Subject: Robot arm with gripper for our machine-tending range

Hello,

We sell equipment to small machine shops from a catalogue. They want a robot arm that loads a lathe while somebody works beside it. We need a six-axis collaborative arm with a two-finger gripper, 3,000 a year. It should cost us no more than €7,000 to make, without the control box.

It must carry 5 kg at the tool flange, gripper included, out to full stretch. From the shoulder to the first wrist axis we need at least 800 mm. Each joint should do 180° a second and a whole turn either way, and the arm should come back to a point within 0.05 mm.

The parts are mostly sleeves and rings, up to 85 mm across. They lie level in a rack and go level into a chuck at right angles to it. Without the part, the hand must make that turn inside a circle of 250 mm radius, because doors are narrow. Each finger should press with 160 N. If the power fails, the arm must stay up and the part must stay held. There is no fence, so a single electrical fault must not make the arm dangerous (ISO 10218-1).

Shops are dusty and wet: IP54 for the arm, with its foot and cable connector at least 75 mm above the bench. The base may cover 400 by 300 mm. Two people must be able to lift everything, so 35 kg at most.

It has to fit what we already sell. The tool flange is ISO 9409-1-50-4-M6. Lifted off its own base, the arm must bolt to our stands: four M8 on a 132 mm circle, and two 8 mm dowels on the same circle, opposite each other and 20° on from a screw. Our control box gives 48 V and 570 W at most.

Regards,
Purchasing

**Design reasoning**

**What full stretch asks of the joints**

The arm is worst loaded when it lies level with the part held outward. I choose 350 mm from shoulder to elbow and 572 mm on to the first wrist axis, so 922 mm in all. The last joint's axis is 100 mm further out and the part 206 mm beyond that. Five kilograms there give 49 N × 1.23 m = 60 N·m at the shoulder. With the links' own weight I estimate 125 N·m. At the first wrist joint the load alone gives 49 × 0.306 = 15 N·m, and about 16 with the wrist's weight. The part also hangs 152 mm below the joint, so tilting the hand can stretch the lever to 341 mm, which adds about 2 N·m.

**Two joint sizes, three of each**

One size throughout would need the fewest tools. But the large motor and gear weigh 2.0 kg against 0.53 kg for the small ones. Three large sets at the wrist would add 4.4 kg × 9.81 × 0.92 m = 40 N·m to a shoulder that peaks at 150. Six different sizes would fit the loads better, but at 3,000 of each the tooling eats the cost target. Two sizes give 9,000 of each.

A planetary gear is cheaper, but 3 arc minutes of play at 922 mm is 0.8 mm, against 0.05 allowed. So each joint has a hollow strain wave gear of 101:1 with a crossed roller bearing. That bearing carries the link, so bending stays off the teeth.

| | Large | Small |
|---|---|---|
| Motor, rated | 1.5 N·m | 0.28 N·m |
| Through the gear at 80% | 121 N·m | 23 N·m |
| Allowed, rated / peak | 120 / 150 N·m | 14 / 28 N·m |

The small gear's mean torque sets its limit, not the motor. At 180°/s the motors run at 30 × 101 = 3,030 rpm.

**An arm that folds beside itself**

A forked elbow needs a second bearing and cannot fold flat. I put the forearm 133 mm to the side of the upper arm, so the tubes pass with 133 − 46 − 34 = 53 mm between them. The forearm is longer than the upper arm, though, and meets the shoulder housing at about 160° of fold.

The links are 6061-T6 tubes, 92 mm across with 3 mm walls and 68 mm with 2.5 mm walls. Stress is low: even 240 N·m, where the brake slips, puts 13 MPa in the upper tube. Stiffness counts more. The 68 mm tube, run the whole length of the forearm, would sag 50 × 571³ / (3 × 69,000 × 276,000) = 0.16 mm under 50 N. The end flanges are welded in, and their seats are cut afterwards, so weld distortion does not reach the joints.

**Housings and seams**

Each joint housing is a T: output at one end, cap at the other, neck at right angles. Milling 18,000 of them a year from solid would break the cost target, so they are die-cast in A380 with walls mostly of 2 to 4 mm, drafted cores and bored seats. The elbow bend and wrist adapter are curved and hollow, and only 3,000 of each are needed. They are gravity cast round a sand core. Caps are moulded in PC-ABS.

Every seam is a spigot in a socket with a pin and ten radial screws. At 240 N·m of twist each M4 of a large joint carries 240 / (0.0515 × 10) = 466 N. A rubber band covers the screw heads. At a rotating seam the band also holds a PTFE ring, which foam presses against the housing. Under each joint's cap lies a 1.5 mm foam gasket; feet at the screws stop it at 0.9 mm.

**Staying up without power**

A spring drops a pin between the arms of a star wheel on the motor shaft, and a solenoid holds it up in service. A rigid catch would shock the gear, so the wheel slips between two friction plates: 154 N × 0.35 × 2 × 16.5 mm = 1.8 N·m. Turned back through the gear at 75%, that is 1.8 × 101 / 0.75, or about 240 N·m at the joint. That is above the gear's 150 N·m peak, as are 52 against 28 in the wrists, so the gear's maker must allow it as a rare shock, or the disc springs must be weaker. The outstretched arm loads the wheel with only 125 × 0.75 / 101 = 0.93 N·m. With six arms on the wheel, the shoulder may sink 60° / 101 = 0.6° before its pin catches, which is 13 mm at the part, and elbow and wrist add to that.

Each drive board has a second processor that watches both encoders and the phase currents. It can cut the gate drivers and drop the brake by itself.

**Wires through the middle**

Cables outside would catch on doors and limit the turn. Slip rings cost more and wear. The supply and data wires run loose through a tube in each joint. A whole turn over 135 mm of free length twists them by 2,670° a metre, and over 100 mm in the wrists by 3,600°. Fine-stranded PTFE wire should bear that, but it needs cycling. They are tied on both sides of the joint, so no twist reaches a plug. 570 W at 48 V is 12 A, shared by three AWG22 wires a pole as far as the elbow. The lighter wrist wires follow behind a 5 A fuse.

**A hand set sideways**

In line with the flange, a hand 266 mm long would swing about the second wrist axis, which lies 100 mm behind the flange: 366 mm. Set across the flange, it turns about the last joint and its tips stay within 216 mm. The price is the 206 mm lever counted above.

Each finger is a four-bar linkage with a guide link that keeps its tip parallel. A plain gear train would need a brake to hold the part. Instead a right-hand and a left-hand worm on one shaft turn two bronze sectors. The lead is 4.71 mm on an 18 mm pitch circle, a slope of 0.083, which greased steel on bronze should hold. The motor's 0.8 N·m peak, at 45:1 and 40%, gives 14 N·m for both cranks, or 7 / 0.0225 = 311 N on each sector's teeth. The links are milled and hard anodised. A bulkhead and rubber boots keep chips from the gears.

The fingers press with 160 N only while they stand at least 75 mm apart: at 64 mm it is 138 N, and nearly shut 67 N. So four pairs of deeper fingertips, still to be drawn, are to come in the box for smaller parts: 8 mm more a finger for 59 to 75 mm, 16 mm for 43 to 59, 24 mm for 27 to 43 and 32 mm for 11 to 27. The fingers then grip as for a gap of 75 to 91 mm, and still open at least 4 mm wider than the part. The work stops stand too far apart for such parts, so the added depth begins just ahead of them and has a heel of its own as a stop. The deepest pair adds 0.15 kg, which comes off the part's weight.

**The base**

A 358 × 250 × 25 mm plate, a disc, a pedestal and an adapter lift the foot to 89 mm. The anchors stand 170 mm apart the short way, so 240 N·m pulls 240 / 0.17 / 2 = 706 N on each. These pieces are turned or milled, since none needs a mould. The foot keeps a closed floor, 3 mm thick: a stand may be open below, and dust and wet would rise through an open bore.

**Bought parts, assembly and service**

Motors, gears, bearings, seals, encoder rings, solenoids and the force sensor at the flange are bought. Each joint is built and brake-tested on the bench. The arm then goes up from the foot: feed the wires, engage the pin, tighten, stretch the band, plug in, close the cap. For service, three cap screws (four at the elbow) open the way to board and plugs; the brake lies under the board.

**Check against the brief**

- 5 kg at full stretch: only within peak torque. 125 and up to 18 N·m exceed the rated 120 and 14. The large motor gives 125 / (101 × 0.8) = 1.55 N·m only while it lifts, and holds with at most 125 / 101 = 1.24 of its rated 1.5; its heat in long holds is to be tested. Steady work there is missed at the wrist, as a gear's mean torque counts while it turns: the small gear must bear 18 N·m in the mean. That takes a wider wrist, whose added weight must leave the shoulder within its 150 N·m. The gripper weighs about 1.6 kg, which leaves 3.4 kg for the part.
- Reach: met, 922 mm against 800.
- 180°/s: to be tested. One large joint at rated torque gives 120 × 3.14 = 377 W and takes 377 / 0.8 = 471 W at its gear, so 570 W cannot drive two like that at once. Whether it covers one, with the motor's losses, has to be worked out. The controller slows such moves to stay within it.
- Whole turn either way: missed at the elbow, about 160°, and at the shoulder, where the elbow meets the bench about 20° below level. The wiring allows it in every joint, but there are no hard stops, so the controller counts the turns, and stores the count for when it is switched off. More would take another arm layout: do these angles suffice for your machines?
- 0.05 mm: to be tested.
- Parts to 85 mm: met, 95 mm.
- 160 N: not shown. From 75 mm up the sum only just gives it, with the gears' 40% a guess, so the force must be measured; if it falls short, the gearmotor must be stronger. Parts from 11 to 75 mm also need the fingertips for their size. Missed for thinner ones: do you have any? The plain pair, drawn here on a 64 mm sleeve, holds that with only 138 N.
- Turning circle: met, 216 mm against 250. The short lead from flange to gripper hangs outside and can catch, so it needs a guard, which isn't in the model yet.
- Holding without power: missed, as each joint drops by 0.6° to 0.9° before its pin catches, and a hand may be under the part. From there the pins hold the arm by calculation; the worms' hold under vibration is to be tested. A relay on each drive board must short the motor's windings when power fails, so that the arm settles slowly on its pins. At speed the short could jolt the gear past its peak torque, so there it must wait until the slipping brake has slowed the joint; both cases are to be tested. How the relay tells them apart once the supply is gone has still to be worked out: a fixed delay would let a resting arm fall. Even when it settles slowly, the part can sink 13 + 9 + 5 = 27 mm at full stretch: can your machines bear that, or must the catch be finer? The model below lacks this relay, the stronger wrist gear, the deeper fingertips and the lead's guard, and all four hold up its release.
- ISO 10218-1: to be assessed before release, fault by fault, along with the forces on a person whom arm or fingers touch.
- IP54: to be tested, for the arm only. The foot's floor is closed, but for the tapped hole of the cable clip, which its screw fills in thread locker. The wrist adapter's cover has no gasket and needs none, as the casting behind it is a closed wall, 8 mm thick. The gripper's slots are open.
- Foot and connector height: met, 89 mm and 98 mm against 75.
- Base 400 × 300 mm: met, 358 × 250 mm.
- 35 kg: about 31 kg estimated, to be weighed.
- Tool flange and stand pattern: met, with four M6 on a 50 mm circle and a 63 mm spigot, and four M8 and two 8 mm dowels on 132 mm, the dowels 20° on from a screw.
- 48 V, 570 W: to be tested. The control box must also absorb up to 290 W when the loaded arm is lowered fast, with a chopper on the arm's side of its contactors: does yours have one?
- €7,000: not costed; quotes for gears, motors and castings must settle it before release. Two joint sizes, die-cast housings and moulded caps serve it.

design.py (build123d, millimetres) builds the pieces and their assembly, and ends with product, the parts list, where each made piece names the folder of its shop programs. Its other words: bodies: what moves as one, the first standing still; joins: how the copies of a body hold; joints: a tree, each at 0 in the pose drawn; stops: copies that meet at the end of a range; loops: pins that close a linkage; couples: gears, screws, belts and cables; springs: their two ends; cables: drawn only; order: each copy with the way it comes from, and how far; show: about six seconds of the product at work; stands: false if it is held, hung or bolted down; mounted: what a wall, door or bench holds; yearly: how many are made in a year; spec: the ratings, loads, sizes and flows of such a product; drives: what moves each axis; tools: tool points with their payload; harnesses: wires and cables with their ends, holds and runs, cut to length. Part 1 of 4:

FILE: design.py
"""Six-axis collaborative arm with a side-mounted two-finger gripper."""

import math
from collections import defaultdict, namedtuple
from functools import cache

from build123d import *


class Sizes:
    """A named set of sizes."""

    def __init__(self, **sizes):
        self.__dict__.update(sizes)


# ---------------------------------------------------------------- axes and pose
MOUNT_Z, D1 = 32.5, 162.5  # the pedestal's underside, and the shoulder axis above it
UPPER_ARM = 350
FOREARM, WRIST_RISE = 571, 38  # elbow axis to wrist 1 axis, along the tube and above it
FOREARM_Y, D4, D5, D6 = -7, 133.3, 99.7, 99.6
WRIST_KINK = 35  # the neck of wrist 1 against the forearm tube
LEAN, DROOP, WRIST_PITCH, HAND_YAW, PLATE_YAW = 5.6, 5.2, 1.5, -18, -8

# ---------------------------------------------------------------- fits and fasteners
SLIP, RUN, SNUG = 0.02, 0.03, 0.005  # on the radius: a pilot or bonded seat, a pivot, a ground or bored seat
TIGHT = 0.02  # a pressed dowel's hole is reamed so much under size
SHRINK_FIT = 0.0012  # of a stator's diameter: 80 MPa in the can when cold, and over half of it left at 80 C
STOCK = 0.5  # on cast faces that are machined
EDGE_BREAK = 0.3  # on cut edges that a hand meets
PITCH = {2: 0.4, 3: 0.5, 4: 0.7, 5: 0.8, 6: 1, 8: 1.25}
CLEAR = {2: 2.2, 3: 3.4, 4: 4.5, 5: 5.5, 6: 6.6, 8: 9}
CAP_HEAD = {2: 3.8, 3: 5.5, 4: 7, 5: 8.5, 6: 10, 8: 13}
HEX_KEY = {2: 1.5, 3: 2.5, 4: 3, 5: 4, 6: 5, 8: 6}

# ---------------------------------------------------------------- seams
# A spigot in a socket, five radial screws each side of an alignment pin, and a rubber band over their heads.
BAND_T, BAND_GRIP, SEAM_PLAY, SEAM_PIN, SEAM_PIN_Z, HEAD_SUNK = 1.5, 0.5, 0.06, 3, -3, 0.3
SEAM_ANGLES = [a for a in range(30, 360, 30) if a != 180]
LARGE_SEAM = Sizes(R=57, lip=11, bore=51.5, wall=7, screw=(4, 10))
MIDDLE_SEAM = Sizes(R=46.5, lip=14, bore=41, wall=7, screw=(4, 10))
SMALL_SEAM = Sizes(R=39, lip=9, bore=34, wall=5.5, screw=(3, 8))

# ---------------------------------------------------------------- joint modules
BUS = ("+48V", "GND", "BUS_A", "+48V", "GND", "BUS_B")  # the nets of a bus plug, from pin 1 on
LARGE_BUS = ("+48V", "GND", "+48V", "BUS_A", "GND", "+48V", "GND", "BUS_B")
# z is the joint's axis, cap up and output down; the neck points along x. Radii and heights
LARGE = Sizes(
    name="Large", seam=LARGE_SEAM, R=57, front=-64, mouth=-69, neck=71, blend=20, wall=2.7,
    rim=43, slope=17, top=71, skirt=55.5, skirt_draft=5, edge=9, bead=56,
    cap_circle=49, cap_screws={90: 25, 180: 40, 270: 25, 0: 10},  # angle: screw length
    web=4.5, hub_drop=6, rib=7, window=(32, -8, 44), notch=18, post_circle=43, posts=(45, 135, 225, 315),
    gear_r=55, gear_back=-24, brim=3.3, race_front=-45, gear_face=-58, ring_r=42.5, cup_r=31.5,
    gear_circle=51, gear_angles=range(15, 360, 30), gear_screw=(4, 30), ring_circle=38.5, ring_screws=16, ring_screw=(4, 16),
    flange_web=10, collar=53, tube=(6.5, 8.5), tube_bearing=(7.5, 10.5, 4), bearing=(15, 21, 7), inner_ring=16.9, seal=(15, 18.5, 4), nose_seal=(13, 17, 4), land=1.5,
    shaft_bore=10, shaft_end=13, flats=12, press=0.02, clip=(12.45, 1.2), stator=(25, 38), stack=(-14, 12), winding=4, yoke=2.9, slots=18, rotor=(16.5, 24.5), poles=16,
    can_top=19.5, deck=23, star=29, arms=6, encoder=20, nonius=22.25, reader=18.4, brake_angle=157.5, preload=180,
    lining=20, shim=18.5, disc_spring=Sizes(thick=0.55, free=1.4, fitted=0.7, force=154), guide=18, nose=8,
    board_r=48.5, plug="MR30", plug_h=18, bus=LARGE_BUS, bundle=1.85, loops=(44, 44),
    neck_plug=(19.5, 25), shaft_plug=(2, 29), wrist_plug=(-12.5, 27), motor_plug=(0, -36.5),
    gauge="AWG22", motor_gauge="AWG16", bus_amps=12, motor_amps=9, rated=120, peak=150)  # the motor's 1.5 N m at 101:1 and 80%
SMALL = Sizes(
    name="Small", seam=SMALL_SEAM, R=39, front=-45, mouth=-47.5, neck=D5 - 47.5, blend=14, wall=2.8,
    rim=28, slope=20, top=55, skirt=39, skirt_draft=3, edge=10, bead=40,
    cap_circle=32, cap_screws={67.5: 20, 180: 35, 292.5: 20},
    web=3.5, hub_drop=0, rib=6.5, window=(13, -5, 28), notch=13, post_circle=29.3, posts=(22.5, 112.5, 247.5, 337.5),
    gear_r=35, gear_back=-16.5, brim=2.4, race_front=-30.5, gear_face=-40, ring_r=25, cup_r=18.1,
    gear_circle=32, gear_angles=[22.5 + 45 * k for k in range(8)], gear_screw=(3, 20), ring_circle=22, ring_screws=8, ring_screw=(3, 12),
    flange_web=7.5, collar=35.8, tube=(3, 5), tube_bearing=(4, 6, 3.5), bearing=(8.5, 13, 5), inner_ring=9.95, seal=(8.5, 11.5, 3), nose_seal=(7.5, 10.5, 3), land=1,
    shaft_bore=5.5, shaft_end=7.5, flats=7, press=0.015, clip=(7.15, 1), stator=(15.5, 25), stack=(-4, 8), winding=3, yoke=1.9, slots=12, rotor=(9.75, 15.1), poles=10,
    can_top=13.5, deck=16.5, star=19, arms=4, encoder=13, nonius=15, reader=11.25, brake_angle=146, preload=60,
    lining=13, shim=10.5, disc_spring=Sizes(thick=0.35, free=0.9, fitted=0.5, force=54), guide=13, nose=5,
    board_r=33.5, plug="XH 3", plug_h=10, bus=BUS, bundle=1.3, loops=(31, 25),
    neck_plug=(17.5, -15), shaft_plug=(0, 20.5), wrist_plug=None, motor_plug=(-1, -26),
    gauge="AWG26", motor_gauge="AWG22", bus_amps=4.5, motor_amps=2, rated=14, peak=28)  # the mean torque that the gear bears
CAN_WALL, CAP_WALL, CAP_FLANGE, CAP_CROWN, CAP_THREAD = 3.2, 2, 2.5, 1.5, 6
TOOTH_SHOE = 1.5  # between a stator's bore and its coils
GASKET_T, GASKET_GAP = 1.5, 0.9  # closed-cell EPDM, ASTM D1056 2A1
CAP_FOOT, GASKET_EYE = 3, (3.3, 5.8)  # radii: a cap stands on a foot at each screw, in an eye of its gasket
FOAM_T, FOAM_GAP, SLIDE_RIM = 2, 1.35, 0.7  # a foam ring presses each slide ring on its housing
PRELOAD_GAP, PLATE_LIP, PLATE_PILOT = 0.8, 1.2, 1.7
BRAKE_STEP, WASHER_T, STAR_T, SPRING_ROOM = 0.7, 0.8, 1.5, 1  # the friction stack, upward from the rear plate's deck; spring and shim share the room
PIN_OFFSET, PIN_STEM, PIN_COLLAR, PIN_HEEL, PIN_COLLAR_H, PIN_FOOT, PIN_STROKE = 3.2, 2, 5, 1.2, 3.4, 4.2, 2.5  # dropped, the foot ends inside either rear plate
ARMATURE, ARMATURE_CONE = 2.5, 3
FOOT_PLAY, ARMATURE_PLAY = 0.06, 0.15  # on the radius: the pin runs free with the solenoid 0.5 out of line
ENCODER_FROM, SHAFT_TOP, ENCODER_TOP, PILLAR, BOARD_T = 6.2, 9.2, 10, 12, 1.6  # above the deck
NONIUS_FACE, NONIUS_BACK, TUBE_TOP, NONIUS_TOP = 15, 16.4, 20, 21.6  # above the deck; the face is 0.4 over its reader
NONIUS_SETTING = 0.8  # the ring can be set so far up or down its tube
HUB_WALL, HUB_SCREW, HUB_SCREW_DROP, HUB_SCREW_ANGLE = 3.2, (2, 3), 1.6, 210  # of both encoder rings
SOLENOID, SOLENOID_BORE, SOLENOID_SCREWS = (13, 18, 18), 12, 7
BRAKE_SPRING = Sizes(wire=0.4, outer=6.4, coils=11, free=14, fitted=PILLAR + BOARD_T - PIN_STROKE - PIN_COLLAR_H)  # 0.42 N on the dropped pin, 0.69 N on the lifted
SPREADER = Sizes(length=30, lip=-21, web=-30, back=-37, under=5, ledge=7, screws=((-11, -33.5), (11, -33.5)), pad=1.25, gap=1)
WIRE_GUIDE = Sizes(thick=3, width=6.4, thread=7)  # thread: what its screws have left for board and pillar
TIE_BRIDGE = Sizes(length=6.4, width=3, height=4.8, eye=(1.8, 3.2), draft=3)  # for a 2.5 x 1 cable tie
GROMMET_WALL, GROMMET_GRIP, LINER_WALL = 1.5, 0.2, 0.2
TIE_MOUNT, TIE_MOUNT_AT = (16, 8, 4), 32
P_CLIP = Sizes(width=6.4, strap=0.8, reach=7)  # reach: from its screw to its loop
CLIP_PILLAR, CLIP_PILLAR_AT = 10, (7, -11.5)  # under the output flange of wrist 3

# ---------------------------------------------------------------- stand and foot
PLATE, PLATE_CORNER, PLATE_SHIFT, ANCHORS, EARTH_AT = (358, 250, 25), 10, -4, (320, 170), (-119, -8)
DISC_R, DISC_TOP, DISC_FLATS = 85, 39.5, 78
PEDESTAL_R, PEDESTAL_STEP, PEDESTAL_NECK, PEDESTAL_TOP, STAND_BORE, STAND_PILOT = 78, 56, 68, 75, 40, 62
ADAPTER_R, ADAPTER_TOP, STAND_CIRCLE, STAND_BOLT = 79, 101, 53, (8, 70)
FOOT_R, FOOT_T, FOOT_CIRCLE, FOOT_DOWELS, FOOT_BOLT = 74.5, 12, 66, (20, 200), (8, 25)
FOOT_LEDGE, FOOT_LEDGE_T, FOOT_FLOOR, FOOT_CLIP_R, FOOT_CLIP_ANGLE = 41.5, 6, 3, 46, 202.5
BASE_SOCKET_ANGLE, BASE_SOCKET_Z, BASE_SOCKET_SEAT, BASE_PLUG, BASE_PLUG_ROOM = 112.5, 106, 56, 46, 17

# ---------------------------------------------------------------- links
UPPER_TUBE, FOREARM_TUBE = (43, 46), (31.5, 34)  # radii
FLARE_RIM, FLARE_BLEND, FLARE_PILOT = 2.5, 3, 8
UPPER_FLARE, ELBOW_FLARE, WRIST_FLARE = 13, 13, 8
BEND_REACH, BEND_WALL = 95, 4
ADAPTER_AT, COVER_AT, COVER_DEPTH, COVER_WALL = 440, 48, 35, 8
COVER_SCREWS, COVER_SCREW = (118, 205), (3, 30)

# ---------------------------------------------------------------- tool flange, in the frame of wrist 3
TOOL_SPIGOT, TOOL_SPIGOT_H, TOOL_RECESS, TOOL_RECESS_H, TOOL_CIRCLE = 31.5, 6.5, 15.75, 6.2, 25  # ISO 9409-1-50-4-M6
TOOL_FLOOR, SENSOR_Z, SENSOR_R, SENSOR_H, SENSOR_HUB = -74.5, -79, 29, 10, 10
SENSOR_ANGLES, SENSOR_PILOT, HUB_DOWELS = [22.5 + 45 * k for k in range(8)], (15, 18, 2.5), (45, 225)
DIAMOND_PIN = Sizes(r=1.5, length=8, head=1.99, land=1.2, waist=1.6)  # in its 4.01 hole it takes up 0.05 of the pitch either way
COLLAR_PLAY = 0.1  # on the radius, round the sensor's hub
SENSOR_CORD = 3.5  # the O-ring round the sensor, squeezed to 2.9
TOOL_PILLAR, TOOL_STUD, TOOL_BOARD_R, TOOL_SOCKET_Z, TOOL_SOCKET_SEAT = 5, 4, 30, -64, 38.4
SOCKET_H, PLUG_NUT, PLUG_H = 7, 16, 33
SHORT_PLUG = Sizes(nut=8, rise=18, reach=11, bend=8, r=3.2, turn=115)  # the angled plug on the gripper

# ---------------------------------------------------------------- gripper: x along the fingers, y across them, z through the plates
HAND_DROP, SADDLE, COUPLING_R, COUPLING_TOP = 52, 47, 35, 58
TONGUE, KEY, MOUNT_SCREWS = (46, 10, 10.5), (10, 59, 6.5), ((-17, 41.5), (17, 41.5))
TONGUE_PLAY, TONGUE_LEAD_IN, KEY_FIT, KEY_PLAY = 0.5, 1, 0.07, 0.2
CRANK_PIVOT, KNUCKLE, INNER_PIVOT, TIP_PIVOT = Vector(58, 29), Vector(60, 60), Vector(99.5, 27), Vector(147, 51.5)
GUIDE_OFFSET, GUIDE_BOW, CRANK_DOWEL = Vector(3, -11.5), 1.5, Vector(-1.5, 8)
SPACER_AT, LINK_T, LINK_GAP, CORE_T, NOSE_T = 22.5, 5, 0.3, 10, 24
PIVOT_R, SPIGOT_R, SPIGOT_H, SPACER_R = 5, 4, 4.7, 3.5
BUSH_R, CHEEK_BUSH, LINK_BUSH = 5.5, 6, 12
TIP_SPRING = Sizes(wire=1, r=6, pitch=1.1, turns=2, leg=8, wall=125, preload=35)  # 2 N mm a degree; wall: where the outer link's step lies
GRIP, STROKE, PAD_T = 64, 95, 4
TIP_FROM, TIP_TO, TIP_BACK, TIP_T, PAD = 160, 209, 52, 22, (36, 20)
STOP_SCREW, BUMPER_AT, LINK_HOLE, TIP_ROOM = 156, 18, (102, 58), 7.5
TENON = Sizes(length=14, width=17, thick=7.5, corner=3, play=0.05, tapped=5.5, screws=((165, -4.2), (165, 4.2)))  # it carries a fingertip; screws: (x, z)
CASE_REAR, CASE_STEP, CASE_FRONT, TAPER_END, NOSE_END, PALM_END = -57, -23, 38, 84, 107, 126
CASE_H, CASE_ROOM, CASE_DRAFT, CASE_BOTTOM, CASE_TOP, REAR_TOP, NOSE_HALF = 30, 25, 1.5, -46, 37, 29.5, 33
REAR_H, BOX_H, SADDLE_H, TAPER_H, SADDLE_FROM, HORN = 29, 28.5, 22, (28, 16), -41.5, (6, 54)
CASE_SCREWS = {(-51, -38): (REAR_H, 35), (31, -39.7): (BOX_H, 35), (-31, 41): (SADDLE_H, 30), (30, 41): (SADDLE_H, 30)}  # height of the seat, length
FACE_SCREW, PALM_SCREWS, CASE_SEAM = (-16, -39), (91, 101), (-12.3, 0.5)
CASE_DOWELS, FRAME_DOWEL, PALM_HALF = ((20, -41), (-52, 0)), (-2.5, 0), 10
FRONT_DOWEL = (30, 0)  # with the other it fixes the worms' centre distance
FRAME_SEAT, FRAME_T, FRAME_REAR, FRAME_SCREWS = 21, 5, -20.5, {(-2.5, 10): 5, (-2.5, -10): 5, (-15.5, 10): 3, (-15.5, -10): 3}
HAND_PILLARS, HAND_SOCKET, LIGHT_AT, LIGHT = ((-36, 16), (-36, -18.5)), (-48, 7), (-24, 0), (4, 34)
WORM_MODULE, WORM_R, WORM_FROM, WORM_TO, WORM_TRIM, WORM_SHAFT, WORM_BEARING = 1.5, 9, 23.5, 35, 1.6, 3, (4.1, 6.5, 5)
WORM_SHIM = Sizes(r=4, room=0.4)  # between each worm and its bearing
SECTOR_TEETH, SECTOR_GAPS, SECTOR_TIP, SECTOR_BACKLASH = 30, range(150, 223, 12), 24.6, 0.12
FAN_HALF, HUB_HALF, SECTOR_HUB = 4.8, 6.3, 12
BOOT = Sizes(half=6, side=1, rim=1.5, play=0.5, grip=0.15, lip=0.6, corner=3, top=(43, 46), foot=(47, 10), roof=(30, 37.5), ceiling=(30, 30))  # points: centres of its corners
BULKHEAD = Sizes(x=41.8, knee=29.7, slant=35.5, thick=2, end=34.8, post=41)  # slant: beyond the knee it leans back, clear of the open crank
SPUR_MODULE, WHEEL_TEETH, PINION_TEETH, SPUR_FROM, SPUR_TO, WHEEL_HUB, HUB_R = 0.5, 54, 36, 6, 11, 1, 5.6
SHELF, MOTOR_FACE, MOTOR_SHELF, MOTOR_R, MOTOR_L, MOTOR_CIRCLE = (13.7, 19.5), 2, 5, 11, 40, 8.5
MOTOR_SHAFT = Sizes(r=2, flat=1.5, inside=8, flat_from=4, length=15, set_screw=4)
WORM_PIN, WHEEL_PIN, CRANK_SHAFT, HAND_BOARD = 21.7, 3.5, 32, ((-47, -8.5), (-33.5, 20.5))
SLEEVE = Sizes(module=2, teeth=30, length=61, bore=20, land=4, at=(206, 0, -4), yaw=16)

# ---------------------------------------------------------------- plugs: nets from pin 1 on, and places on the boards
PHASES, TOOL_PLUG = ("U", "V", "W"), (-4, -22.5)
INLET_PINS = ("+48V", "BUS_A", "GND", "BUS_B")
SERVICE_LOOP = [(5, -18.5, -60), (13, -16, -60), (19.5, -12, -58), (21, -16, -55), (12, -23, -54), (-1, -23, -53.5)]  # in the tool flange
SOCKET_PINS, SOCKET_PLUG = ("TOOL_B", "TOOL_A", "OUT0", "OUT1", "+24V", "IN0", "IN1", "GND"), (-12, 0)
SENSOR_PINS, SENSOR_PLUG = ("+3V3", "GND", "SCL", "SDA"), (12, 0)
HAND_PINS, HAND_PLUG = ("+24V", "GND", "TOOL_A", "TOOL_B"), (-36, 2)
GEARMOTOR_PINS, GEARMOTOR_PLUG = (*PHASES, "+3V3", "GND", "HALL_U", "HALL_V", "HALL_W"), (-27.5, 22)

# ---------------------------------------------------------------- ways of the outer leads
# spans: a free length and points on its way; sleeve: place and direction of each end of the second span's sleeve. The tool lead's are on the gripper.
TOOL_LEAD = Sizes(spans=[(64, (-110, 80, 3)), (180, (-121, 18, -4), (-105, 11, -29), (-81, 33, -46))], sleeve=[((-124, 55, 8), (0, -1, 0))])
ROBOT_CABLE = Sizes(spans=[(215, (-51, 183, 79), (-57, 235, 85)), (350, (-9, 260, 193), (56, 272, 182), (65, 296, 56)), (250.5,)],
                    sleeve=[((-47, 260, 150), (0.2, -0.1, 1)), ((0, 300, 12), (-1, 0, -0.2))], end=(-250, 300, 6))
EARTH_LEAD = [(-111, 30, 27.5), (-96, 70, 27.5), (-78, 120, 28), (-70, 150, 28.5), (-66, 190, 17), (-78, 235, 3), (-140, 280, 2), (-250, 288, 2)]

# ---------------------------------------------------------------- sizes that follow
SHOULDER_Z = MOUNT_Z + D1
SHOULDER_Y = LARGE.mouth - LARGE.neck
BEND_DROP = FOREARM_Y - SHOULDER_Y + LARGE.mouth
FOOT_Z = ADAPTER_TOP - FOOT_T
SECTOR_R, WORM_LEAD = WORM_MODULE * SECTOR_TEETH / 2, WORM_MODULE * math.pi
WORM_X = CRANK_PIVOT.X - SECTOR_R - WORM_R
MOTOR_X = WORM_X - SPUR_MODULE * (WHEEL_TEETH + PINION_TEETH) / 2
SLOT_HALF = CORE_T / 2 + LINK_GAP
UP, DOWN = (0, 0, 1), (0, 0, -1)
BASED = (Align.CENTER, Align.CENTER, Align.MIN)


# ================================================================ helpers
def tan(degrees):
    return math.tan(math.radians(degrees))


def polar(r, degrees, z=0):
    return Vector(r * math.cos(math.radians(degrees)), r * math.sin(math.radians(degrees)), z)


def frame(origin, x, z):
    return Plane(origin, x_dir=x, z_dir=z).location


def turned(place, way):
    """A direction of a placed frame, in the frame that it is placed in."""
    return (place * Pos(way)).position - place.position


def radial(r, degrees, z):
    """A frame on a cylinder, with z pointing outward."""
    return Rot(0, 0, degrees) * Pos(r, 0, z) * Rot(0, 90, 0)


def core_draft(depth):
    """Degrees of draft on a die-cast inside wall of this depth."""
    return 57 / (6 * math.sqrt(depth)) + 0.05


def outline(points, plane=Plane.XY):
    """A sketch through corners (u, v), or (u, v, c): a chamfer of c, or a fillet of -c."""
    corners, rounds = [], []
    for before, here, after in zip(points[-1:] + points[:-1], points, points[1:] + points[:1]):
        at, size = Vector(here[:2]), here[2] if len(here) > 2 else 0
        if size > 0:
            corners += [at + (Vector(p[:2]) - at).normalized() * size for p in (before, after)]
        else:
            corners.append(at)
        if size < 0:
            rounds.append((at, -size))
    if sum(a.cross(b).Z for a, b in zip(corners, corners[1:] + corners[:1])) < 0:
        corners.reverse()
    with BuildSketch(plane) as sketch:
        Polygon(*corners, align=None)
        for at, radius in rounds:
            fillet(sketch.vertices().sort_by_distance(at)[0], radius)
    return sketch.sketch


def half_section(*points):
    """The sketch of a round piece: corners (radius, z)."""
    return outline(list(points), Plane.XZ)


def ring_section(inner, outer, z0, z1, edge=0):
    return half_section((inner, z0, edge * (inner > 0)), (outer, z0, edge), (outer, z1, edge), (inner, z1, edge * (inner > 0)))


def disc(place, radius):
    with BuildSketch(Plane(place)) as sketch:
        Circle(radius)
    return sketch.sketch


def belt(*circles):
    """A sketch that wraps circles (x, y, r) in turn, anticlockwise; a negative r is a hollow."""
    runs = []
    for a, b in zip(circles, circles[1:] + circles[:1]):
        span = Vector(b[:2]) - Vector(a[:2])
        side = polar(1, math.degrees(math.atan2(span.Y, span.X) - math.acos((a[2] - b[2]) / span.length)))
        runs.append((Vector(a[:2]) + side * a[2], Vector(b[:2]) + side * b[2]))
    with BuildSketch() as sketch:
        with BuildLine():
            for (start, end), (following, _) in zip(runs, runs[1:] + runs[:1]):
                Line(start, end)
                TangentArc(end, following, tangent=end - start)
        make_face()
    return sketch.sketch


def gear_sketch(module, teeth, backlash):
    """Involute teeth at 20 degrees, with a tooth on +x."""
    pitch, pressure = module * teeth / 2, math.radians(20)
    base, root, tip = pitch * math.cos(pressure), pitch - 1.25 * module, pitch + module

    def half(r):
        roll = math.acos(min(base / r, 1))
        return math.degrees((math.pi * module / 2 - backlash) / (2 * pitch) + math.tan(pressure) - pressure - math.tan(roll) + roll)

    with BuildSketch() as sketch:
        with BuildLine():
            for middle in (360 * k / teeth for k in range(teeth)):
                for side in (-1, 1):
                    ThreePointArc(*[polar(r, middle + side * half(r)) for r in (root, pitch, tip)])
                Line(polar(tip, middle - half(tip)), polar(tip, middle + half(tip)))
                Line(polar(root, middle + half(root)), polar(root, middle + 360 / teeth - half(root)))
        make_face()
    return sketch.sketch


# kind: drill, flat (a counterbore or spot face), ream or tap; sink: a countersink's diameter; pitch: of a fine thread
Bore = namedtuple("Bore", "at along d depth kind through sink pitch", defaults=("drill", True, 0, 0))


def sunk(at, along, d, depth, under=0.0):
    """The hole for an ISO 10642 screw whose head lies so far under the face."""
    return Bore(at, along, CLEAR[d], depth, sink=2.24 * d + 2 * under)


def pilot(hole):
    """Diameter and full depth of the drill that opens a hole."""
    if hole.kind == "tap":
        pitch = hole.pitch or PITCH[hole.d]
        return round(hole.d - pitch, 2), hole.depth + (0 if hole.through else 2 * pitch)
    if hole.kind == "ream":
        return round(hole.d - 0.2, 1), hole.depth + (0 if hole.through else 0.7)
    return hole.d, hole.depth


def drill(holes):
    """Cuts the holes out of the part that is being built."""
    cutters = []
    for hole in holes:
        core, deep = pilot(hole)
        mouth = [(hole.sink / 2, 0), (hole.d / 2, (hole.sink - hole.d) / 2)] if hole.sink else [(hole.d / 2, 0)]
        below = [(core / 2, hole.depth), (core / 2, deep)] if deep > hole.depth else []
        point = 0 if hole.through or hole.kind == "flat" else 0.3 * core
        with BuildPart(mode=Mode.PRIVATE) as cutter:
            revolve(half_section((0, 0), *mouth, (hole.d / 2, hole.depth), *below, (0, deep + point)), Axis.Z)
        cutters.append(Plane(hole.at, z_dir=hole.along).location * cutter.part)
    add(cutters, mode=Mode.SUBTRACT)


def moved(place, holes):
    return [h._replace(at=(place * Pos(h.at)).position, along=turned(place, h.along)) for h in holes]


def threads(holes, male=False):
    return [{"male": male, "d": h.d, "pitch": h.pitch or PITCH[h.d], "from": list(Vector(h.at)), "to": list(Vector(h.at) + Vector(h.along) * h.depth)}
            for h in holes if h.kind == "tap"]


# ================================================================ standard parts
@cache
def make_screw(standard, d, length):
    """ISO 4762 cap, ISO 7380 button or ISO 10642 countersunk head, or an ISO 4026 set screw."""
    shank = [(0, -length), (d / 2, -length, 0.1 * d)]
    top = {"ISO4762": d, "ISO7380": 0.55 * d}.get(standard, 0)
    key = {"ISO4762": HEX_KEY[d], "ISO4026": d / 2}.get(standard, 0.63 * d)
    head = {"ISO4762": [(d / 2, 0), (CAP_HEAD[d] / 2, 0), (CAP_HEAD[d] / 2, top, 0.08 * d)],
            "ISO7380": [(d / 2, 0), (0.95 * d, 0), (0.95 * d, 0.15 * d), (0.6 * d, top, -0.4 * d)],
            "ISO10642": [(d / 2, -0.62 * d), (1.12 * d, 0)],
            "ISO4026": [(d / 2, 0, 0.1 * d)]}[standard]
    with BuildPart() as screw:
        revolve(half_section(*shank, *head, (0, top)), Axis.Z)
        with BuildSketch(Plane.XY.offset(top)):
            RegularPolygon(key / 2, 6, major_radius=False)
        extrude(amount=-0.42 * d, mode=Mode.SUBTRACT)
    return screw.part


@cache
def make_ring(inner, outer, height, edge=0):
    """A dowel, bush, washer or spring, standing on z = 0."""
    with BuildPart() as ring:
        revolve(ring_section(inner, outer, 0, height, edge), Axis.Z)
    return ring.part


@cache
def make_bearing_ring(seat, between, width):
    """The inner or outer ring of a ball bearing, from the radius of its seat; the balls go with the inner ring"""
    r, ball = between + 0.05 * (seat > between), width / 8
    with BuildPart() as ring:
        revolve(half_section((seat, 0, 0.2), (r, 0), (r, width / 2 - ball), (r + ball, width / 2), (r, width / 2 + ball), (r, width), (seat, width, 0.2)), Axis.Z)
    return ring.part


@cache
def make_lip_seal(shaft, outer, width):
    """As sold: over size in its seat, and under size at the lip."""
    skin, lip = outer + 0.1, shaft - 0.2
    with BuildPart() as seal:
        revolve(half_section((outer - 0.9, 0), (skin, 0), (skin, width, 0.3), (shaft + 0.6, width), (lip, 0.9), (lip, 0.5), (shaft + 0.8, 0.5),
                             (shaft + 1.3, width - 0.9), (outer - 0.9, width - 0.9)), Axis.Z)
    return seal.part


@cache
def make_o_ring(inner, cord):
    with BuildPart() as ring:
        Torus(inner + cord / 2, cord / 2)
    return ring.part


@cache
def make_circlip(groove, thickness):
    """DIN 471."""
    with BuildPart() as clip:
        with BuildSketch():
            Circle(groove + 2.6)
            Circle(groove, mode=Mode.SUBTRACT)
            with Locations((groove, 0)):
                Rectangle(8, 1.5, mode=Mode.SUBTRACT)
            with Locations(*[polar(groove + 1.3, side * 120 / groove) for side in (1, -1)]):
                Circle(0.7, mode=Mode.SUBTRACT)
        extrude(amount=thickness)
    return clip.part


def pillar_holes(height, stud):
    return [Bore((0, 0, height), DOWN, 3, min(6, height - 0.8) if stud else height, "tap")]


def pillar_threads(height, stud):
    return threads(pillar_holes(height, stud)) + threads([Bore((0, 0, 0), DOWN, 3, stud, "tap")] if stud else [], male=True)


@cache
def make_pillar(height, stud):
    """An M3 hexagon spacer."""
    with BuildPart() as pillar:
        with BuildSketch():
            RegularPolygon(2.5, 6, major_radius=False, rotation=30)
        extrude(amount=height)
        if stud:
            extrude(disc(Location(), 1.5), amount=-stud)
        drill(pillar_holes(height, stud))
    return pillar.part


@cache
def make_tie_mount():
    """A saddle for a cable tie. Its adhesive foam takes the curve of the wall."""
    long, wide, high = TIE_MOUNT
    with BuildPart() as saddle:
        with BuildSketch(Plane.YZ):
            with BuildLine():
                ThreePointArc((-wide / 2, 0.22), (0, 0), (wide / 2, 0.22))
                Polyline((wide / 2, 0.22), (wide / 2, high), (-wide / 2, high), (-wide / 2, 0.22))
            make_face()
        extrude(amount=long / 2, both=True)
        with Locations((0, 0, high / 2)):
            Box(4, wide, 1.6, mode=Mode.SUBTRACT)
    return saddle.part


def clip_loop(m):
    """The middle of the loop of a P-clip for this joint's bus."""
    return Vector(-P_CLIP.reach, 0, m.bundle + P_CLIP.strap)


@cache
def make_p_clip(m):
    """Its M3 screw, on z, draws the loop shut round the bundle."""
    c, loop = P_CLIP, clip_loop(m)
    with BuildPart() as clip:
        extrude(outline([(loop.X, -c.width / 2), (c.width / 2, -c.width / 2, -2), (c.width / 2, c.width / 2, -2), (loop.X, c.width / 2)]), amount=2 * c.strap)
        with Locations(Pos(loop) * Rot(90, 0, 0)):
            Cylinder(loop.Z, c.width)
            Cylinder(m.bundle, c.width, mode=Mode.SUBTRACT)
        drill([Bore((0, 0, 0), UP, 3.2, 2 * c.strap)])
    return clip.part


@cache
def make_socket(d, collar, thread):
    """A round panel socket: its mounting thread points to -z."""
    with BuildPart() as socket:
        revolve(half_section((0, -thread), (d / 2, -thread, 0.4), (d / 2, 0), (collar, 0), (collar, 2, 0.3), (collar - 1, 2), (collar - 1, SOCKET_H),
                             (d / 2 - 1, SOCKET_H), (d / 2 - 1, 1), (0, 1)), Axis.Z)
    return socket.part


@cache
def make_plug_nut(d, radius, length):
    """The insert and coupling nut of a round plug."""
    with BuildPart() as nut:
        revolve(half_section((0, 1 - SOCKET_H), (d / 2 - 1, 1 - SOCKET_H, 0.3), (d / 2 - 1, 0), (radius, 0, 0.6), (radius, 0.6 * length, 0.6),
                             (radius - 1, 0.6 * length), (radius - 1, length, 0.3), (0, length)), Axis.Z)
        with PolarLocations(radius, 3 * d):  # its knurl
            Box(0.6, 0.6, length, align=BASED, mode=Mode.SUBTRACT)
    return nut.part


@cache
def make_plug_boot(radius, tail, length):
    with BuildPart() as boot:
        revolve(half_section((0, 0), (radius, 0), (radius, 0.6 * length, -2), (tail, length), (0, length)), Axis.Z)
    return boot.part


@cache
def make_angled_boot():
    p = SHORT_PLUG
    collar = make_plug_boot(4.3, p.r, p.rise - p.bend)
    with BuildPart() as boot:
        add(collar)
        revolve(disc(Pos(0, 0, p.rise - p.bend), p.r), Axis((p.bend, 0, p.rise - p.bend), (0, 1, 0)), 90)
        extrude(disc(radial(p.bend, 0, p.rise), p.r), amount=p.reach - p.bend)
    return boot.part


# ================================================================ seams: the socket's mouth is z = 0, and z points out of it
def screw_z(s):
    return 0.4 - s.lip / 2


def socket_holes(s):
    lip = s.R - BAND_T
    return [sunk(polar(lip, a, screw_z(s)), polar(-1, a), s.screw[0], lip - s.bore + 0.3, HEAD_SUNK)._replace(d=s.screw[0] + 0.2) for a in SEAM_ANGLES]


def spigot_holes(s):
    return [Bore(polar(s.bore, a, screw_z(s)), polar(-1, a), s.screw[0], s.wall + 0.2, "tap") for a in SEAM_ANGLES] + [
        Bore((s.bore, 0, SEAM_PIN_Z), (-1, 0, 0), SEAM_PIN - TIGHT, s.wall + 0.2, "ream")]


def spigot_corners(s, stock=0):
    """From the inside of the spigot's end round to its shoulder."""
    return [(s.bore - s.wall, 0.5 - s.lip, 0.5), (s.bore - SEAM_PLAY + stock, 0.5 - s.lip, 0.7 + stock), (s.bore - SEAM_PLAY + stock, -stock)]


@cache
def socket_cut(s):
    """What is machined from a cast socket: end face, bore, seat of the band and notch for the pin."""
    with BuildPart() as cut:
        revolve(half_section((0, -s.lip - 0.3), (s.bore, -s.lip - 0.3), (s.bore, 0, 0.4), (s.R - BAND_T, 0), (s.R - BAND_T, -s.lip),
                             (s.R + 0.2, -s.lip), (s.R + 0.2, 3), (0, 3)), Axis.Z)
        add(pin_notch(s))
    return cut.part


@cache
def pin_notch(s):
    with BuildPart() as notch:
        with Locations((s.bore + 2, 0, SEAM_PIN_Z - 2)):
            Box(5, SEAM_PIN + 0.1, 6, align=BASED)
    return notch.part


@cache
def make_band(s, over=BAND_GRIP):
    """The rubber band of a seam, as moulded: under size across its whole width, so that it seals on both sides of screws and pin.
    On a tube it is wider than its groove; at a joint it reaches on to the slide ring."""
    outer = s.R - BAND_GRIP
    with BuildPart() as band:
        revolve(half_section((outer - BAND_T, -s.lip), (outer, -s.lip, -0.5), (outer, over, -0.5), (outer - BAND_T, over)), Axis.Z)
    return band.part


def make_joint_band(m):
    return make_band(m.seam, m.front - m.mouth - SLIDE_RIM - 0.3)


# ================================================================ joint module
def neck_frame(m):
    return frame((m.neck, 0, 0), DOWN, (1, 0, 0))


def rim_frame(m, above=0):
    return Pos(0, 0, m.rim) * Rot(0, -m.slope, 0) * Pos(0, 0, above)


def rim_z(m, x):
    return m.rim + x * tan(m.slope)


def cap_boss(m, angle):
    """Where a cap screw meets the slanted rim."""
    return polar(m.cap_circle, angle, rim_z(m, polar(m.cap_circle, angle).X))


def cap_seat(m, angle):
    return cap_boss(m, angle) + (0, 0, m.cap_screws[angle] - CAP_THREAD)


def shaft_seal_z(m):
    """The large housing's hub reaches into the flexspline's cup, and so leaves its motor more length."""
    return m.gear_back - m.hub_drop


def gear_seat_bore(m):
    """The radius at which the face of the gear's seat ends, round the hub."""
    return m.bearing[1] + 7


def front_bearing_z(m):
    return shaft_seal_z(m) + m.seal[2] + m.land


def rear_bearing_z(m):
    return m.deck - PLATE_LIP - PRELOAD_GAP - m.bearing[2]


def clip_z(m):
    return m.deck + BRAKE_STEP + 2 * WASHER_T + STAR_T + SPRING_ROOM


def board_top(m):
    return m.deck + PILLAR + BOARD_T


def tube_end(m):
    return m.gear_face - m.flange_web - m.nose


def notch_floor(m):
    """Where the board's notch for the neck's wires ends."""
    return m.stator[1] + 4 - m.notch / 2


def brake_frame(m, z):
    return Rot(0, 0, m.brake_angle) * Pos(m.star + PIN_OFFSET, 0, z)


def motor_lead(m, z, out=0):
    return polar(m.stator[1] - 3 + out, -m.brake_angle, z)


@cache
def tee(m):
    """Barrel and neck of one diameter, with a blend that widens from the crotch to the sides."""
    R, crotch, shoulder, bottom, arc = m.R, m.R + 2.5, m.neck - m.seam.lip, m.front - STOCK, (1, math.sqrt(0.5), 1)
    beyond = 2 * crotch - m.blend
    barrel = Solid.make_cylinder(R, m.top - bottom, Plane.XY.offset(bottom))
    neck = Solid.make_cylinder(R, shoulder, Plane((0, 0, 0), UP, (1, 0, 0)))
    mouth = outline([(0, -m.blend), (2 * R, -beyond), (2 * R, beyond), (0, m.blend)], Plane.XZ.offset(2 * R))
    nose = outline([(m.blend, 0), (beyond, -2 * R), (beyond, 2 * R)], Plane.XZ.offset(2 * R))
    faces = [*barrel.faces().filter_by(GeomType.PLANE), neck.faces().sort_by(Axis.X)[-1],
             *(barrel.faces().filter_by(GeomType.CYLINDER)[0] - Solid.extrude(mouth.face(), (0, 4 * R, 0))).faces(),
             *(neck.faces().filter_by(GeomType.CYLINDER)[0] & Solid.extrude(nose.face(), (0, 4 * R, 0))).faces()]
    for y in (R, -R):
        for up in (1, -1):
            net = [[(w, v, up * reach), (w, v, up * w), (reach, v, up * w)] for w, v, reach in ((R, 0, crotch), (R, y, crotch), (0, y, m.blend))]
            faces.append(Face.make_bezier_surface(net, [[a * b for b in arc] for a in arc]))
        sides = [Edge.make_tangent_arc((m.blend, y, 0), (-1, 0, 0), (0, y, up * m.blend)) for up in (1, -1)]
        faces.append(Face(Wire([*sides, Edge.make_line((0, y, -m.blend), (0, y, m.blend))])))
    return Solid(Shell(faces))


@cache
def housing_skin(m):
    """The outside of the casting."""
    s, body = m.seam, tee(m)
    with BuildPart() as skin:
        add(body)
        split(bisect_by=Plane(rim_frame(m, STOCK)), keep=Keep.BOTTOM)
        with Locations(neck_frame(m) * Pos(0, 0, -s.lip)):
            Cone(s.R - BAND_T + 0.8, s.R - BAND_T + 0.3, s.lip + STOCK, align=BASED)
    return skin.part


@cache
def motor_core(m):
    """The room under the cap: motor can, bearing hub, and the ribs that carry the screws."""
    floor, top, can, hub = m.gear_back + m.web, rim_z(m, m.R), m.can_top + STOCK, front_bearing_z(m) + m.bearing[2]
    lean, can_lean = tan(core_draft(top - floor)), (can - floor) * tan(core_draft(can - floor))
    inside, seat, hole, tip = m.R - m.wall, m.stator[1], m.seal[1] - 1.6, shaft_seal_z(m) + m.web
    ribs = [(a, m.post_circle, m.rib, can + 0.2) for a in m.posts]
    ribs += [(a, m.cap_circle, m.rib, cap_boss(m, a).Z + 3) for a in m.cap_screws]
    ribs += [(a, seat + 3.5, m.rib - 1, can - 1.5) for a in m.cap_screws]
    ribs += [(a, seat + 4, m.rib, m.gear_back + 4 * m.gear_screw[0]) for a in m.gear_angles if a not in (*m.posts, *m.cap_screws)]
    with BuildPart() as core:
        revolve(half_section((0, tip), (hole, tip), (hole + 0.1, front_bearing_z(m) + STOCK), (m.bearing[1] - 0.8, front_bearing_z(m) + STOCK, -0.8),
                             (m.bearing[1] - 0.3, hub), (m.bearing[1] + 3, hub), (m.bearing[1] + 3.5, floor, -1.5),
                             (seat - 0.4 - can_lean, floor, -1.5), (seat - 0.4, can), (seat + CAN_WALL, can), (seat + CAN_WALL + can_lean, floor, -1.5),
                             (inside - (top - floor) * lean, floor, -1.5), (inside + 5 * lean, top + 5), (0, top + 5)), Axis.Z)
        for angle, start, width, height in ribs:
            draft = core_draft(height - floor)
            with BuildSketch(Plane.XY.offset(floor)):
                SlotCenterPoint(polar(m.R, angle), polar(start, angle), width + 2 * (height - floor) * tan(draft))
            extrude(amount=height - floor, taper=draft, mode=Mode.SUBTRACT)
    return core.part


@cache
def gear_core(m):
    seat, depth, hole = m.gear_back - STOCK, m.gear_back - m.front, m.seal[1] - 1.6
    face, tip = shaft_seal_z(m) - STOCK, shaft_seal_z(m) + m.web
    hub = [(m.bearing[1] + 4.5, seat, -1.5), (m.seal[1] + 3, face)] if m.hub_drop else []
    with BuildPart() as core:
        revolve(half_section((0, m.front - STOCK), (m.gear_r - 0.3, m.front - STOCK), (m.gear_r - 0.3 - depth * tan(core_draft(depth)), seat, -1),
                             *hub, (hole + 0.6, face), (hole, tip), (0, tip)), Axis.Z)
    return core.part


@cache
def neck_core(m):
    """The ribbed pocket in the neck, and the window that leads the wires to the board."""
    mouth, floor, (width, low, high) = m.neck + STOCK, math.sqrt(m.R ** 2 - (m.seam.bore - 3.5) ** 2), m.window
    depth = mouth - floor
    with BuildPart() as core:
        with BuildSketch(Plane.YZ.offset(mouth)):
            Circle(m.seam.bore - 0.3)
        extrude(amount=-depth, taper=core_draft(depth))
        Cylinder(m.R - 0.3, 3 * m.R, rotation=(0, 0, 180), mode=Mode.SUBTRACT)
        for angle in (-30, 30):
            with BuildSketch(Plane.YZ.offset(floor)):
                Rectangle(2 * m.R, 4, rotation=angle)
            extrude(amount=m.R - 3 - floor, taper=3, mode=Mode.SUBTRACT)
        with BuildSketch(Plane((m.R + 1, 0, (low + high) / 2), (0, 1, 0), (-1, 0, 0))):
            RectangleRounded(width, high - low, 2)
        extrude(amount=m.R + 0.5 - m.stator[1] - CAN_WALL - 0.6, taper=2.5)
    return core.part


def housing_holes(m):
    d, length = m.gear_screw
    holes = [Bore(polar(m.gear_circle, a, m.gear_back), UP, d, m.race_front + length - m.gear_back + 1.2, "tap", False) for a in m.gear_angles]
    holes += [Bore(polar(m.post_circle, a, m.can_top), DOWN, 3, 7, "tap", False) for a in m.posts]
    holes += [Bore(cap_boss(m, a) + (0, 0, 1), DOWN, 4, 1.9, "flat", False) for a in m.cap_screws]
    holes += [Bore(cap_boss(m, a) - (0, 0, 0.9), DOWN, 3, CAP_THREAD + 0.5, "tap", False) for a in m.cap_screws]
    return holes + moved(neck_frame(m), socket_holes(m.seam))


@cache
def make_housing(m):
    skin, cores, socket = housing_skin(m), [motor_core(m), gear_core(m), neck_core(m)], socket_cut(m.seam)
    land, seat = m.seal[1] - 0.75, front_bearing_z(m)
    hub = [(gear_seat_bore(m), z) for z in (m.gear_back, shaft_seal_z(m))] if m.hub_drop else []
    with BuildPart() as housing:
        add(skin)
        split(bisect_by=Plane(rim_frame(m)), keep=Keep.BOTTOM)
        for core in cores:
            add(core, mode=Mode.SUBTRACT)
        # Front face, and the seats of gear, seal, bearing, stator and rear plate.
        revolve(half_section((0, m.front - 1), (m.R + 1, m.front - 1), (m.R + 1, m.front), (m.gear_r, m.front, 0.4), (m.gear_r, m.gear_back),
                             *hub, (m.seal[1], shaft_seal_z(m), 0.4), (m.seal[1], seat - m.land), (land, seat - m.land), (land, seat), (m.bearing[1], seat),
                             (m.bearing[1], seat + m.bearing[2] - 0.4), (m.bearing[1] + 1, seat + m.bearing[2] + 0.6), (m.bearing[1] + 1, m.stack[0]),
                             (m.stator[1], m.stack[0]), (m.stator[1], m.can_top - 0.4), (m.stator[1] + 1, m.can_top + 0.6), (0, m.can_top + 0.6)),
                Axis.Z, mode=Mode.SUBTRACT)
        with BuildSketch(Plane.XY.offset(m.can_top)):
            Circle(m.stator[1] + CAN_WALL + 0.3)
            with Locations(*[polar(m.post_circle, a) for a in m.posts]):
                Circle(5)
        extrude(amount=m.top, mode=Mode.SUBTRACT)
        add(neck_frame(m) * socket, mode=Mode.SUBTRACT)
        drill(housing_holes(m))
    return housing.part


def dome_section(m, low, top, inset=0):
    """The outside of a cap from the height low, or the room inside it."""
    side = lambda z: m.skirt - inset - (z - low) * tan(m.skirt_draft)
    corner = top - inset - CAP_CROWN
    return half_section((0, low - 2), (side(low - 2), low - 2), (side(corner), corner, inset - m.edge), (0.45 * m.R, top - inset, -100), (0, top - inset))


def screw_well(m, seat, width):
    """The sketch of a screw's recess, open to the outside."""
    with BuildSketch(Plane.XY.offset(seat.Z)) as well:
        SlotCenterPoint(Vector(seat.X, seat.Y) * (1 + 8 / m.cap_circle), (seat.X, seat.Y), width)
    return well.sketch


def dome_room(m, low, top, seats):
    """The room in a cap, less the wells and tubes of its screws, which blend into the wall with half its thickness."""
    with BuildPart() as room:
        dome = revolve(dome_section(m, low, top, CAP_WALL), Axis.Z).shell()
        roots = lambda: [e for e in room.edges(Select.NEW) if dome.distance_to(e @ 0.5) < 0.01 and e.bounding_box().size.Z > 0.01]
        for seat in seats:
            extrude(screw_well(m, Vector(seat.X, seat.Y, top), 10.4), amount=seat.Z - CAP_WALL - top, taper=1, mode=Mode.SUBTRACT)
            fillet(roots(), CAP_WALL / 2)
            extrude(screw_well(m, seat, 7.2), amount=low - 3 - seat.Z, taper=0.6, mode=Mode.SUBTRACT)
            fillet(roots(), CAP_WALL / 2)
    return room.part


def screw_pins(seats, low):
    """The cored holes of a cap's screws."""
    return [Solid.make_cone(1.65 + (seat.Z - low + 2) * tan(0.5), 1.65, seat.Z - low + 2, Plane((seat.X, seat.Y, low - 2))) for seat in seats]


def cap_seats(m, screws):
    return [cap_seat(m, a) for a in list(m.cap_screws)[:screws]]


@cache
def cap_skin(m, screws):
    with BuildPart() as skin:
        Cylinder(m.bead, m.top, align=BASED)
        split(bisect_by=Plane(rim_frame(m, GASKET_GAP + CAP_FLANGE)), keep=Keep.BOTTOM)
        fillet(skin.edges().filter_by(GeomType.ELLIPSE), 0.6)
        revolve(dome_section(m, rim_z(m, -m.R), m.top), Axis.Z)
        split(bisect_by=Plane(rim_frame(m, GASKET_GAP)), keep=Keep.TOP)
        with Locations(*[cap_boss(m, a) for a in list(m.cap_screws)[:screws]]):
            Cone(CAP_FOOT - 0.1, CAP_FOOT + 0.1, 2 * CAP_FLANGE)
        split(bisect_by=Plane(rim_frame(m)), keep=Keep.TOP)
        for seat in cap_seats(m, screws):
            extrude(screw_well(m, Vector(seat.X, seat.Y, m.top), 6.8), amount=seat.Z - m.top, taper=1.5, mode=Mode.SUBTRACT)
    return skin.part


@cache
def make_cap(m, screws=3):
    low, seats = rim_z(m, -m.R), cap_seats(m, screws)
    skin, room, pins = cap_skin(m, screws), dome_room(m, low, m.top, seats), screw_pins(seats, low)
    with BuildPart() as cap:
        add(skin)
        add(room, mode=Mode.SUBTRACT)
        add(pins, mode=Mode.SUBTRACT)
    return cap.part


@cache
def make_gasket(m):
    stretch, outer = math.hypot(1, tan(m.slope)), min(m.R, m.bead)
    eyes = [(polar(m.cap_circle, a).X * stretch + GASKET_T / 2 * tan(m.slope), polar(m.cap_circle, a).Y) for a in m.cap_screws]
    with BuildPart() as gasket:
        with BuildSketch():
            Ellipse(outer * stretch, outer)
            Ellipse((outer - 3.5) * stretch, outer - 3.5, mode=Mode.SUBTRACT)
            with Locations(*eyes):
                Circle(GASKET_EYE[1])
                Circle(GASKET_EYE[0], mode=Mode.SUBTRACT)
        extrude(amount=GASKET_T)
    return gasket.part

def shaft_seats(m):
    """What is ground on the motor shaft: (radius, from, to)."""
    journal, hub = m.bearing[0] + SNUG, m.gear_face + 1
    return [(m.shaft_end - SLIP, m.gear_face - m.nose_seal[2], hub),  # nose seal
            (m.shaft_end + m.press, hub, m.race_front),  # wave generator
            (journal, m.race_front, front_bearing_z(m) + m.bearing[2]),  # shaft seal and front bearing
            (m.rotor[0] + m.press, m.stack[0], rear_bearing_z(m)),  # rotor
            (journal, rear_bearing_z(m), m.deck + BRAKE_STEP)]  # rear bearing


@cache
def make_motor_shaft(m, stock=0):
    """stock: what is left on the seats for grinding."""
    land, generator, front, rotor, rear = [(r + stock, low, high) for r, low, high in shaft_seats(m)]
    lead_in = 0.3 + 1.2 * stock
    if stock:  # turned as one diameter
        land = (generator[0], *land[1:])
    collar, brake, top, clip = m.rotor[0] + 1.5, m.shaft_end - SLIP, m.deck + SHAFT_TOP, clip_z(m) + m.clip[1]
    groove = [(brake, clip_z(m) - 0.1), (m.clip[0], clip_z(m) - 0.1), (m.clip[0], clip), (brake, clip)]  # DIN 471
    rising = [corner for (r, low, high), edge in ((land, lead_in), (generator, 0), (front, lead_in)) for corner in ((r, low, edge), (r, high))]
    falling = [corner for r, low, high in (rotor, rear) for corner in ((r, low), (r, high, lead_in))]
    seat, floor = m.tube_bearing[1] - SNUG - stock, top - m.tube_bearing[2]  # for the cable tube's bearing
    with BuildPart() as shaft:
        revolve(half_section((m.shaft_bore, land[1], 0.3), *rising, (m.rotor[0], front[2]), (m.rotor[0], m.stack[0] - 2), (collar, m.stack[0] - 2), (collar, m.stack[0]),
                             *falling, (brake, rear[2]), *groove, (brake, top, 0.3), (seat, top, 0.3), (seat, floor), (m.shaft_bore, floor)), Axis.Z)
        with Locations((0, 0, rear[2])), PolarLocations(m.flats, 2, 90):  # they drive both friction plates
            Box(m.shaft_end, 2 * m.shaft_end, SHAFT_TOP, align=(Align.MIN, Align.CENTER, Align.MIN), mode=Mode.SUBTRACT)
    return shaft.part


def rear_plate_sketch(m, z):
    with BuildSketch(Plane.XY.offset(z)) as plan:
        Circle(m.stator[1] + 2.6)
        for angle in m.posts:
            SlotCenterPoint(polar(m.post_circle - 4, angle), polar(m.post_circle, angle), 7.6)
        fillet([v for v in plan.vertices() if abs(Vector(v).length - m.stator[1] - 2.6) < 0.01 and abs(v.Y) > 1], 1.5)
    return plan.sketch


def rear_plate_holes(m):
    holes = [Bore(polar(m.post_circle, a, m.deck), DOWN, 3.2, m.deck - m.can_top) for a in m.posts]
    thickness = m.deck - m.can_top + PLATE_PILOT
    if m is LARGE:
        holes += [Bore((*p, m.deck), DOWN, 3, thickness, "tap") for p in SPREADER.screws]
    return holes + [Bore(brake_frame(m, m.deck).position, DOWN, 2 * PIN_STEM, thickness, "ream")]


@cache
def rear_plate_casting(m):
    pilot_z, hub_z, top = m.can_top - PLATE_PILOT, rear_bearing_z(m) + 0.2, m.deck + STOCK
    with BuildPart() as casting:
        extrude(rear_plate_sketch(m, top), amount=m.can_top - STOCK - top, taper=3)
        revolve(half_section((0, hub_z), (m.bearing[1] + 2.4, hub_z), (m.bearing[1] + 2.7, pilot_z, -0.8), (m.stator[1] + 0.3, pilot_z),
                             (m.stator[1] + 0.5, m.can_top), (0, m.can_top)), Axis.Z)
        revolve(half_section((0, hub_z), (m.bearing[1] - 0.3, hub_z), (m.bearing[1] - 0.8, m.deck - PLATE_LIP - STOCK, -0.8),
                             (m.bearing[1] - 2.4, m.deck - PLATE_LIP - STOCK), (m.bearing[1] - 2.7, top), (0, top)), Axis.Z, mode=Mode.SUBTRACT)
        with BuildSketch(Plane.XY.offset(pilot_z)):  # the way for the motor's leads
            SlotCenterPoint(motor_lead(m, 0, 6), motor_lead(m, 0, 1), 8.5)
        extrude(amount=top - pilot_z, taper=4.5, mode=Mode.SUBTRACT)
    return casting.part


@cache
def make_rear_plate(m):
    casting, low, lip = rear_plate_casting(m), rear_bearing_z(m) + 0.2, m.deck - PLATE_LIP
    with BuildPart() as plate:
        add(casting)
        split(bisect_by=Plane.XY.offset(m.deck), keep=Keep.BOTTOM)
        revolve(ring_section(m.stator[1] - SLIP, m.R, low, m.can_top), Axis.Z, mode=Mode.SUBTRACT)
        revolve(half_section((0, low), (m.bearing[1] + 0.4, low), (m.bearing[1], low + 0.4), (m.bearing[1], lip), (m.bearing[1] - 2, lip),
                             (m.bearing[1] - 2, m.deck), (0, m.deck)), Axis.Z, mode=Mode.SUBTRACT)
        drill(rear_plate_holes(m))
    return plate.part


def ring_angles(m):
    return [360 * (k + 0.5) / m.ring_screws for k in range(m.ring_screws)]


def output_flange_holes(m):
    holes = [Bore(polar(m.ring_circle, a, m.gear_face - m.flange_web), UP, CLEAR[m.ring_screw[0]], m.flange_web) for a in ring_angles(m)]
    if m is SMALL:
        holes.append(Bore((*CLIP_PILLAR_AT, m.gear_face - m.flange_web), UP, 3, TOOL_STUD + 0.8, "tap", False))
    return holes + moved(Pos(0, 0, m.mouth), spigot_holes(m.seam))


@cache
def make_output_flange(m):
    s, face, floor, recess = m.seam, m.gear_face, m.gear_face - m.flange_web, m.gear_face - m.nose_seal[2] - 0.6
    bore, hub = m.tube_bearing[0], min(m.collar, m.gear_r - 0.3)
    step = [(m.collar, m.front - 0.5), (hub, m.front - 0.5)] if hub < m.collar else []
    with BuildPart() as flange:
        revolve(half_section((bore, floor, 0.4), (s.bore - s.wall, floor), *[(r, z + m.mouth, *c) for r, z, *c in spigot_corners(s)],
                             (m.collar, m.mouth), *step, (hub, face + 2.5, 0.5), (m.ring_r + SLIP, face + 2.5, 0.4), (m.ring_r + SLIP, face),
                             (m.nose_seal[1], face, 0.4), (m.nose_seal[1], recess), (bore, recess, 0.3)), Axis.Z)
        drill(output_flange_holes(m))
    return flange.part


def tube_shoulders(m):
    return m.gear_face - m.nose_seal[2] - 0.6, m.deck + SHAFT_TOP - m.tube_bearing[2] - 0.5


@cache
def make_cable_tube(m):
    """It turns with the output and shields the wires from the motor shaft. Its free end runs in a ball bearing and carries the output encoder's ring."""
    (inner, outer), (foot, head), end, top = m.tube, tube_shoulders(m), tube_end(m), m.deck + TUBE_TOP
    seat, journal = m.tube_bearing[0] - SLIP, m.tube_bearing[0] - SNUG
    with BuildPart() as tube:
        revolve(half_section((inner, end, 0.25), (seat, end, 0.25), (seat, foot), (outer, foot), (outer, head), (journal, head),
                             (journal, top, 0.25), (inner, top, 0.25)), Axis.Z)
    return tube.part


def make_tube_liner(m):
    """The twisting wires slide on it. It is shut in between the grommet and the lip of the output encoder's ring."""
    return make_ring(m.tube[0] - LINER_WALL, m.tube[0], m.deck + TUBE_TOP - tube_end(m))


def make_tube_bearing(m, ring):
    """Its inner ring is 0, its outer 1."""
    return make_bearing_ring(m.tube_bearing[ring], m.tube_bearing[0] + 0.7, m.tube_bearing[2])


def grommet_bead(m):
    """The thickness of a wire grommet's round mouth."""
    return m.tube_bearing[0] + GROMMET_WALL - m.tube[0] + GROMMET_GRIP


@cache
def make_wire_grommet(m):
    """It is stretched over the cable tube's end, and keeps the wires off its edge."""
    seat, bead = m.tube_bearing[0] - GROMMET_GRIP, grommet_bead(m)
    outer, corner = m.tube_bearing[0] + GROMMET_WALL, 0.1 - bead / 2
    with BuildPart() as grommet:
        revolve(half_section((outer - bead, 0), (outer - bead, -bead, corner), (outer, -bead, corner), (outer, m.nose), (seat, m.nose), (seat, 0)), Axis.Z)
    return grommet.part


@cache
def make_slide_ring(m):
    """The joint's dust seal: its rim runs on the housing's front face."""
    bore, face = m.collar + 0.1, m.front - m.mouth
    with BuildPart() as ring:
        revolve(half_section((bore, FOAM_GAP), (m.R - BAND_T - 0.1, FOAM_GAP), (m.R - BAND_T - 0.1, face - SLIDE_RIM), (m.R - 0.2, face - SLIDE_RIM),
                             (m.R - 0.2, face), (bore, face)), Axis.Z)
    return ring.part


def make_foam_ring(m):
    return make_ring(m.collar, m.R - BAND_T, FOAM_T)


@cache
def make_friction_plate(m):
    """Its lined face lies on the star wheel, and its bore slides on the motor shaft's two flats."""
    with BuildPart() as plate:
        with BuildSketch() as bore:
            Circle(m.shaft_end + RUN)
            Rectangle(2 * m.lining, 2 * (m.flats + RUN), mode=Mode.INTERSECT)
        Cylinder(m.lining, WASHER_T, align=BASED)
        extrude(bore.sketch, amount=WASHER_T, mode=Mode.SUBTRACT)
    return plate.part


@cache
def make_disc_spring(m):
    """As fitted. Its cone is 1.5 times as high as it is thick, so that it loses only a tenth of its force over 0.3 of wear (the small one over 0.15)."""
    s, bore = m.disc_spring, m.shaft_end + 0.2
    with BuildPart() as spring:
        revolve(half_section((bore, s.fitted - s.thick), (m.lining, 0), (m.lining, s.thick), (bore, s.fitted)), Axis.Z)
    return spring.part


def make_brake_shim(m):
    """Chosen in steps of 0.1 once the stack has been gauged; each brake's slip torque is then tested."""
    return make_ring(m.shaft_end + 0.05, m.shim, SPRING_ROOM - m.disc_spring.fitted)


@cache
def make_star_wheel(m):
    hub = m.star + PIN_OFFSET - PIN_COLLAR - 3
    with BuildPart() as star:
        with BuildSketch() as plan:
            Circle(hub)
            with PolarLocations(m.star - 5, m.arms, m.brake_angle + 180 / m.arms):
                RectangleRounded(9.9, 4, 0.8)
            fillet([v for v in plan.vertices() if abs(Vector(v).length - hub) < 0.01 and abs(v.Y) > 0.001], 1.5)
            Circle(m.shaft_end + 0.1, mode=Mode.SUBTRACT)
        extrude(amount=STAR_T)
    return star.part


def armature_corners(top, play=0):
    """The 60 degree cone of the armature, or of the solenoid's stop."""
    return [(ARMATURE + play, top - ARMATURE_CONE), (ARMATURE + play - ARMATURE_CONE * tan(30), top), (0, top)]


@cache
def make_brake_pin():
    """Its case-hardened collar drops between the star wheel's arms; its soft upper stem is the solenoid's armature."""
    stem, top = PIN_STEM - FOOT_PLAY, PILLAR + BOARD_T + SOLENOID_BORE - PIN_STROKE
    with BuildPart() as pin:
        revolve(half_section((0, -PIN_FOOT), (stem, -PIN_FOOT, 0.3), (stem, 0), (ARMATURE, 0), (ARMATURE, PIN_HEEL, 0.3), (PIN_COLLAR, PIN_HEEL, 0.2),
                             (PIN_COLLAR, PIN_COLLAR_H, 0.2), (ARMATURE, PIN_COLLAR_H, 0.3), *armature_corners(top)), Axis.Z)
    return pin.part


def solenoid_holes():
    return [Bore((0, y, 0), UP, 2, 4.2, "tap") for y in (-SOLENOID_SCREWS, SOLENOID_SCREWS)]
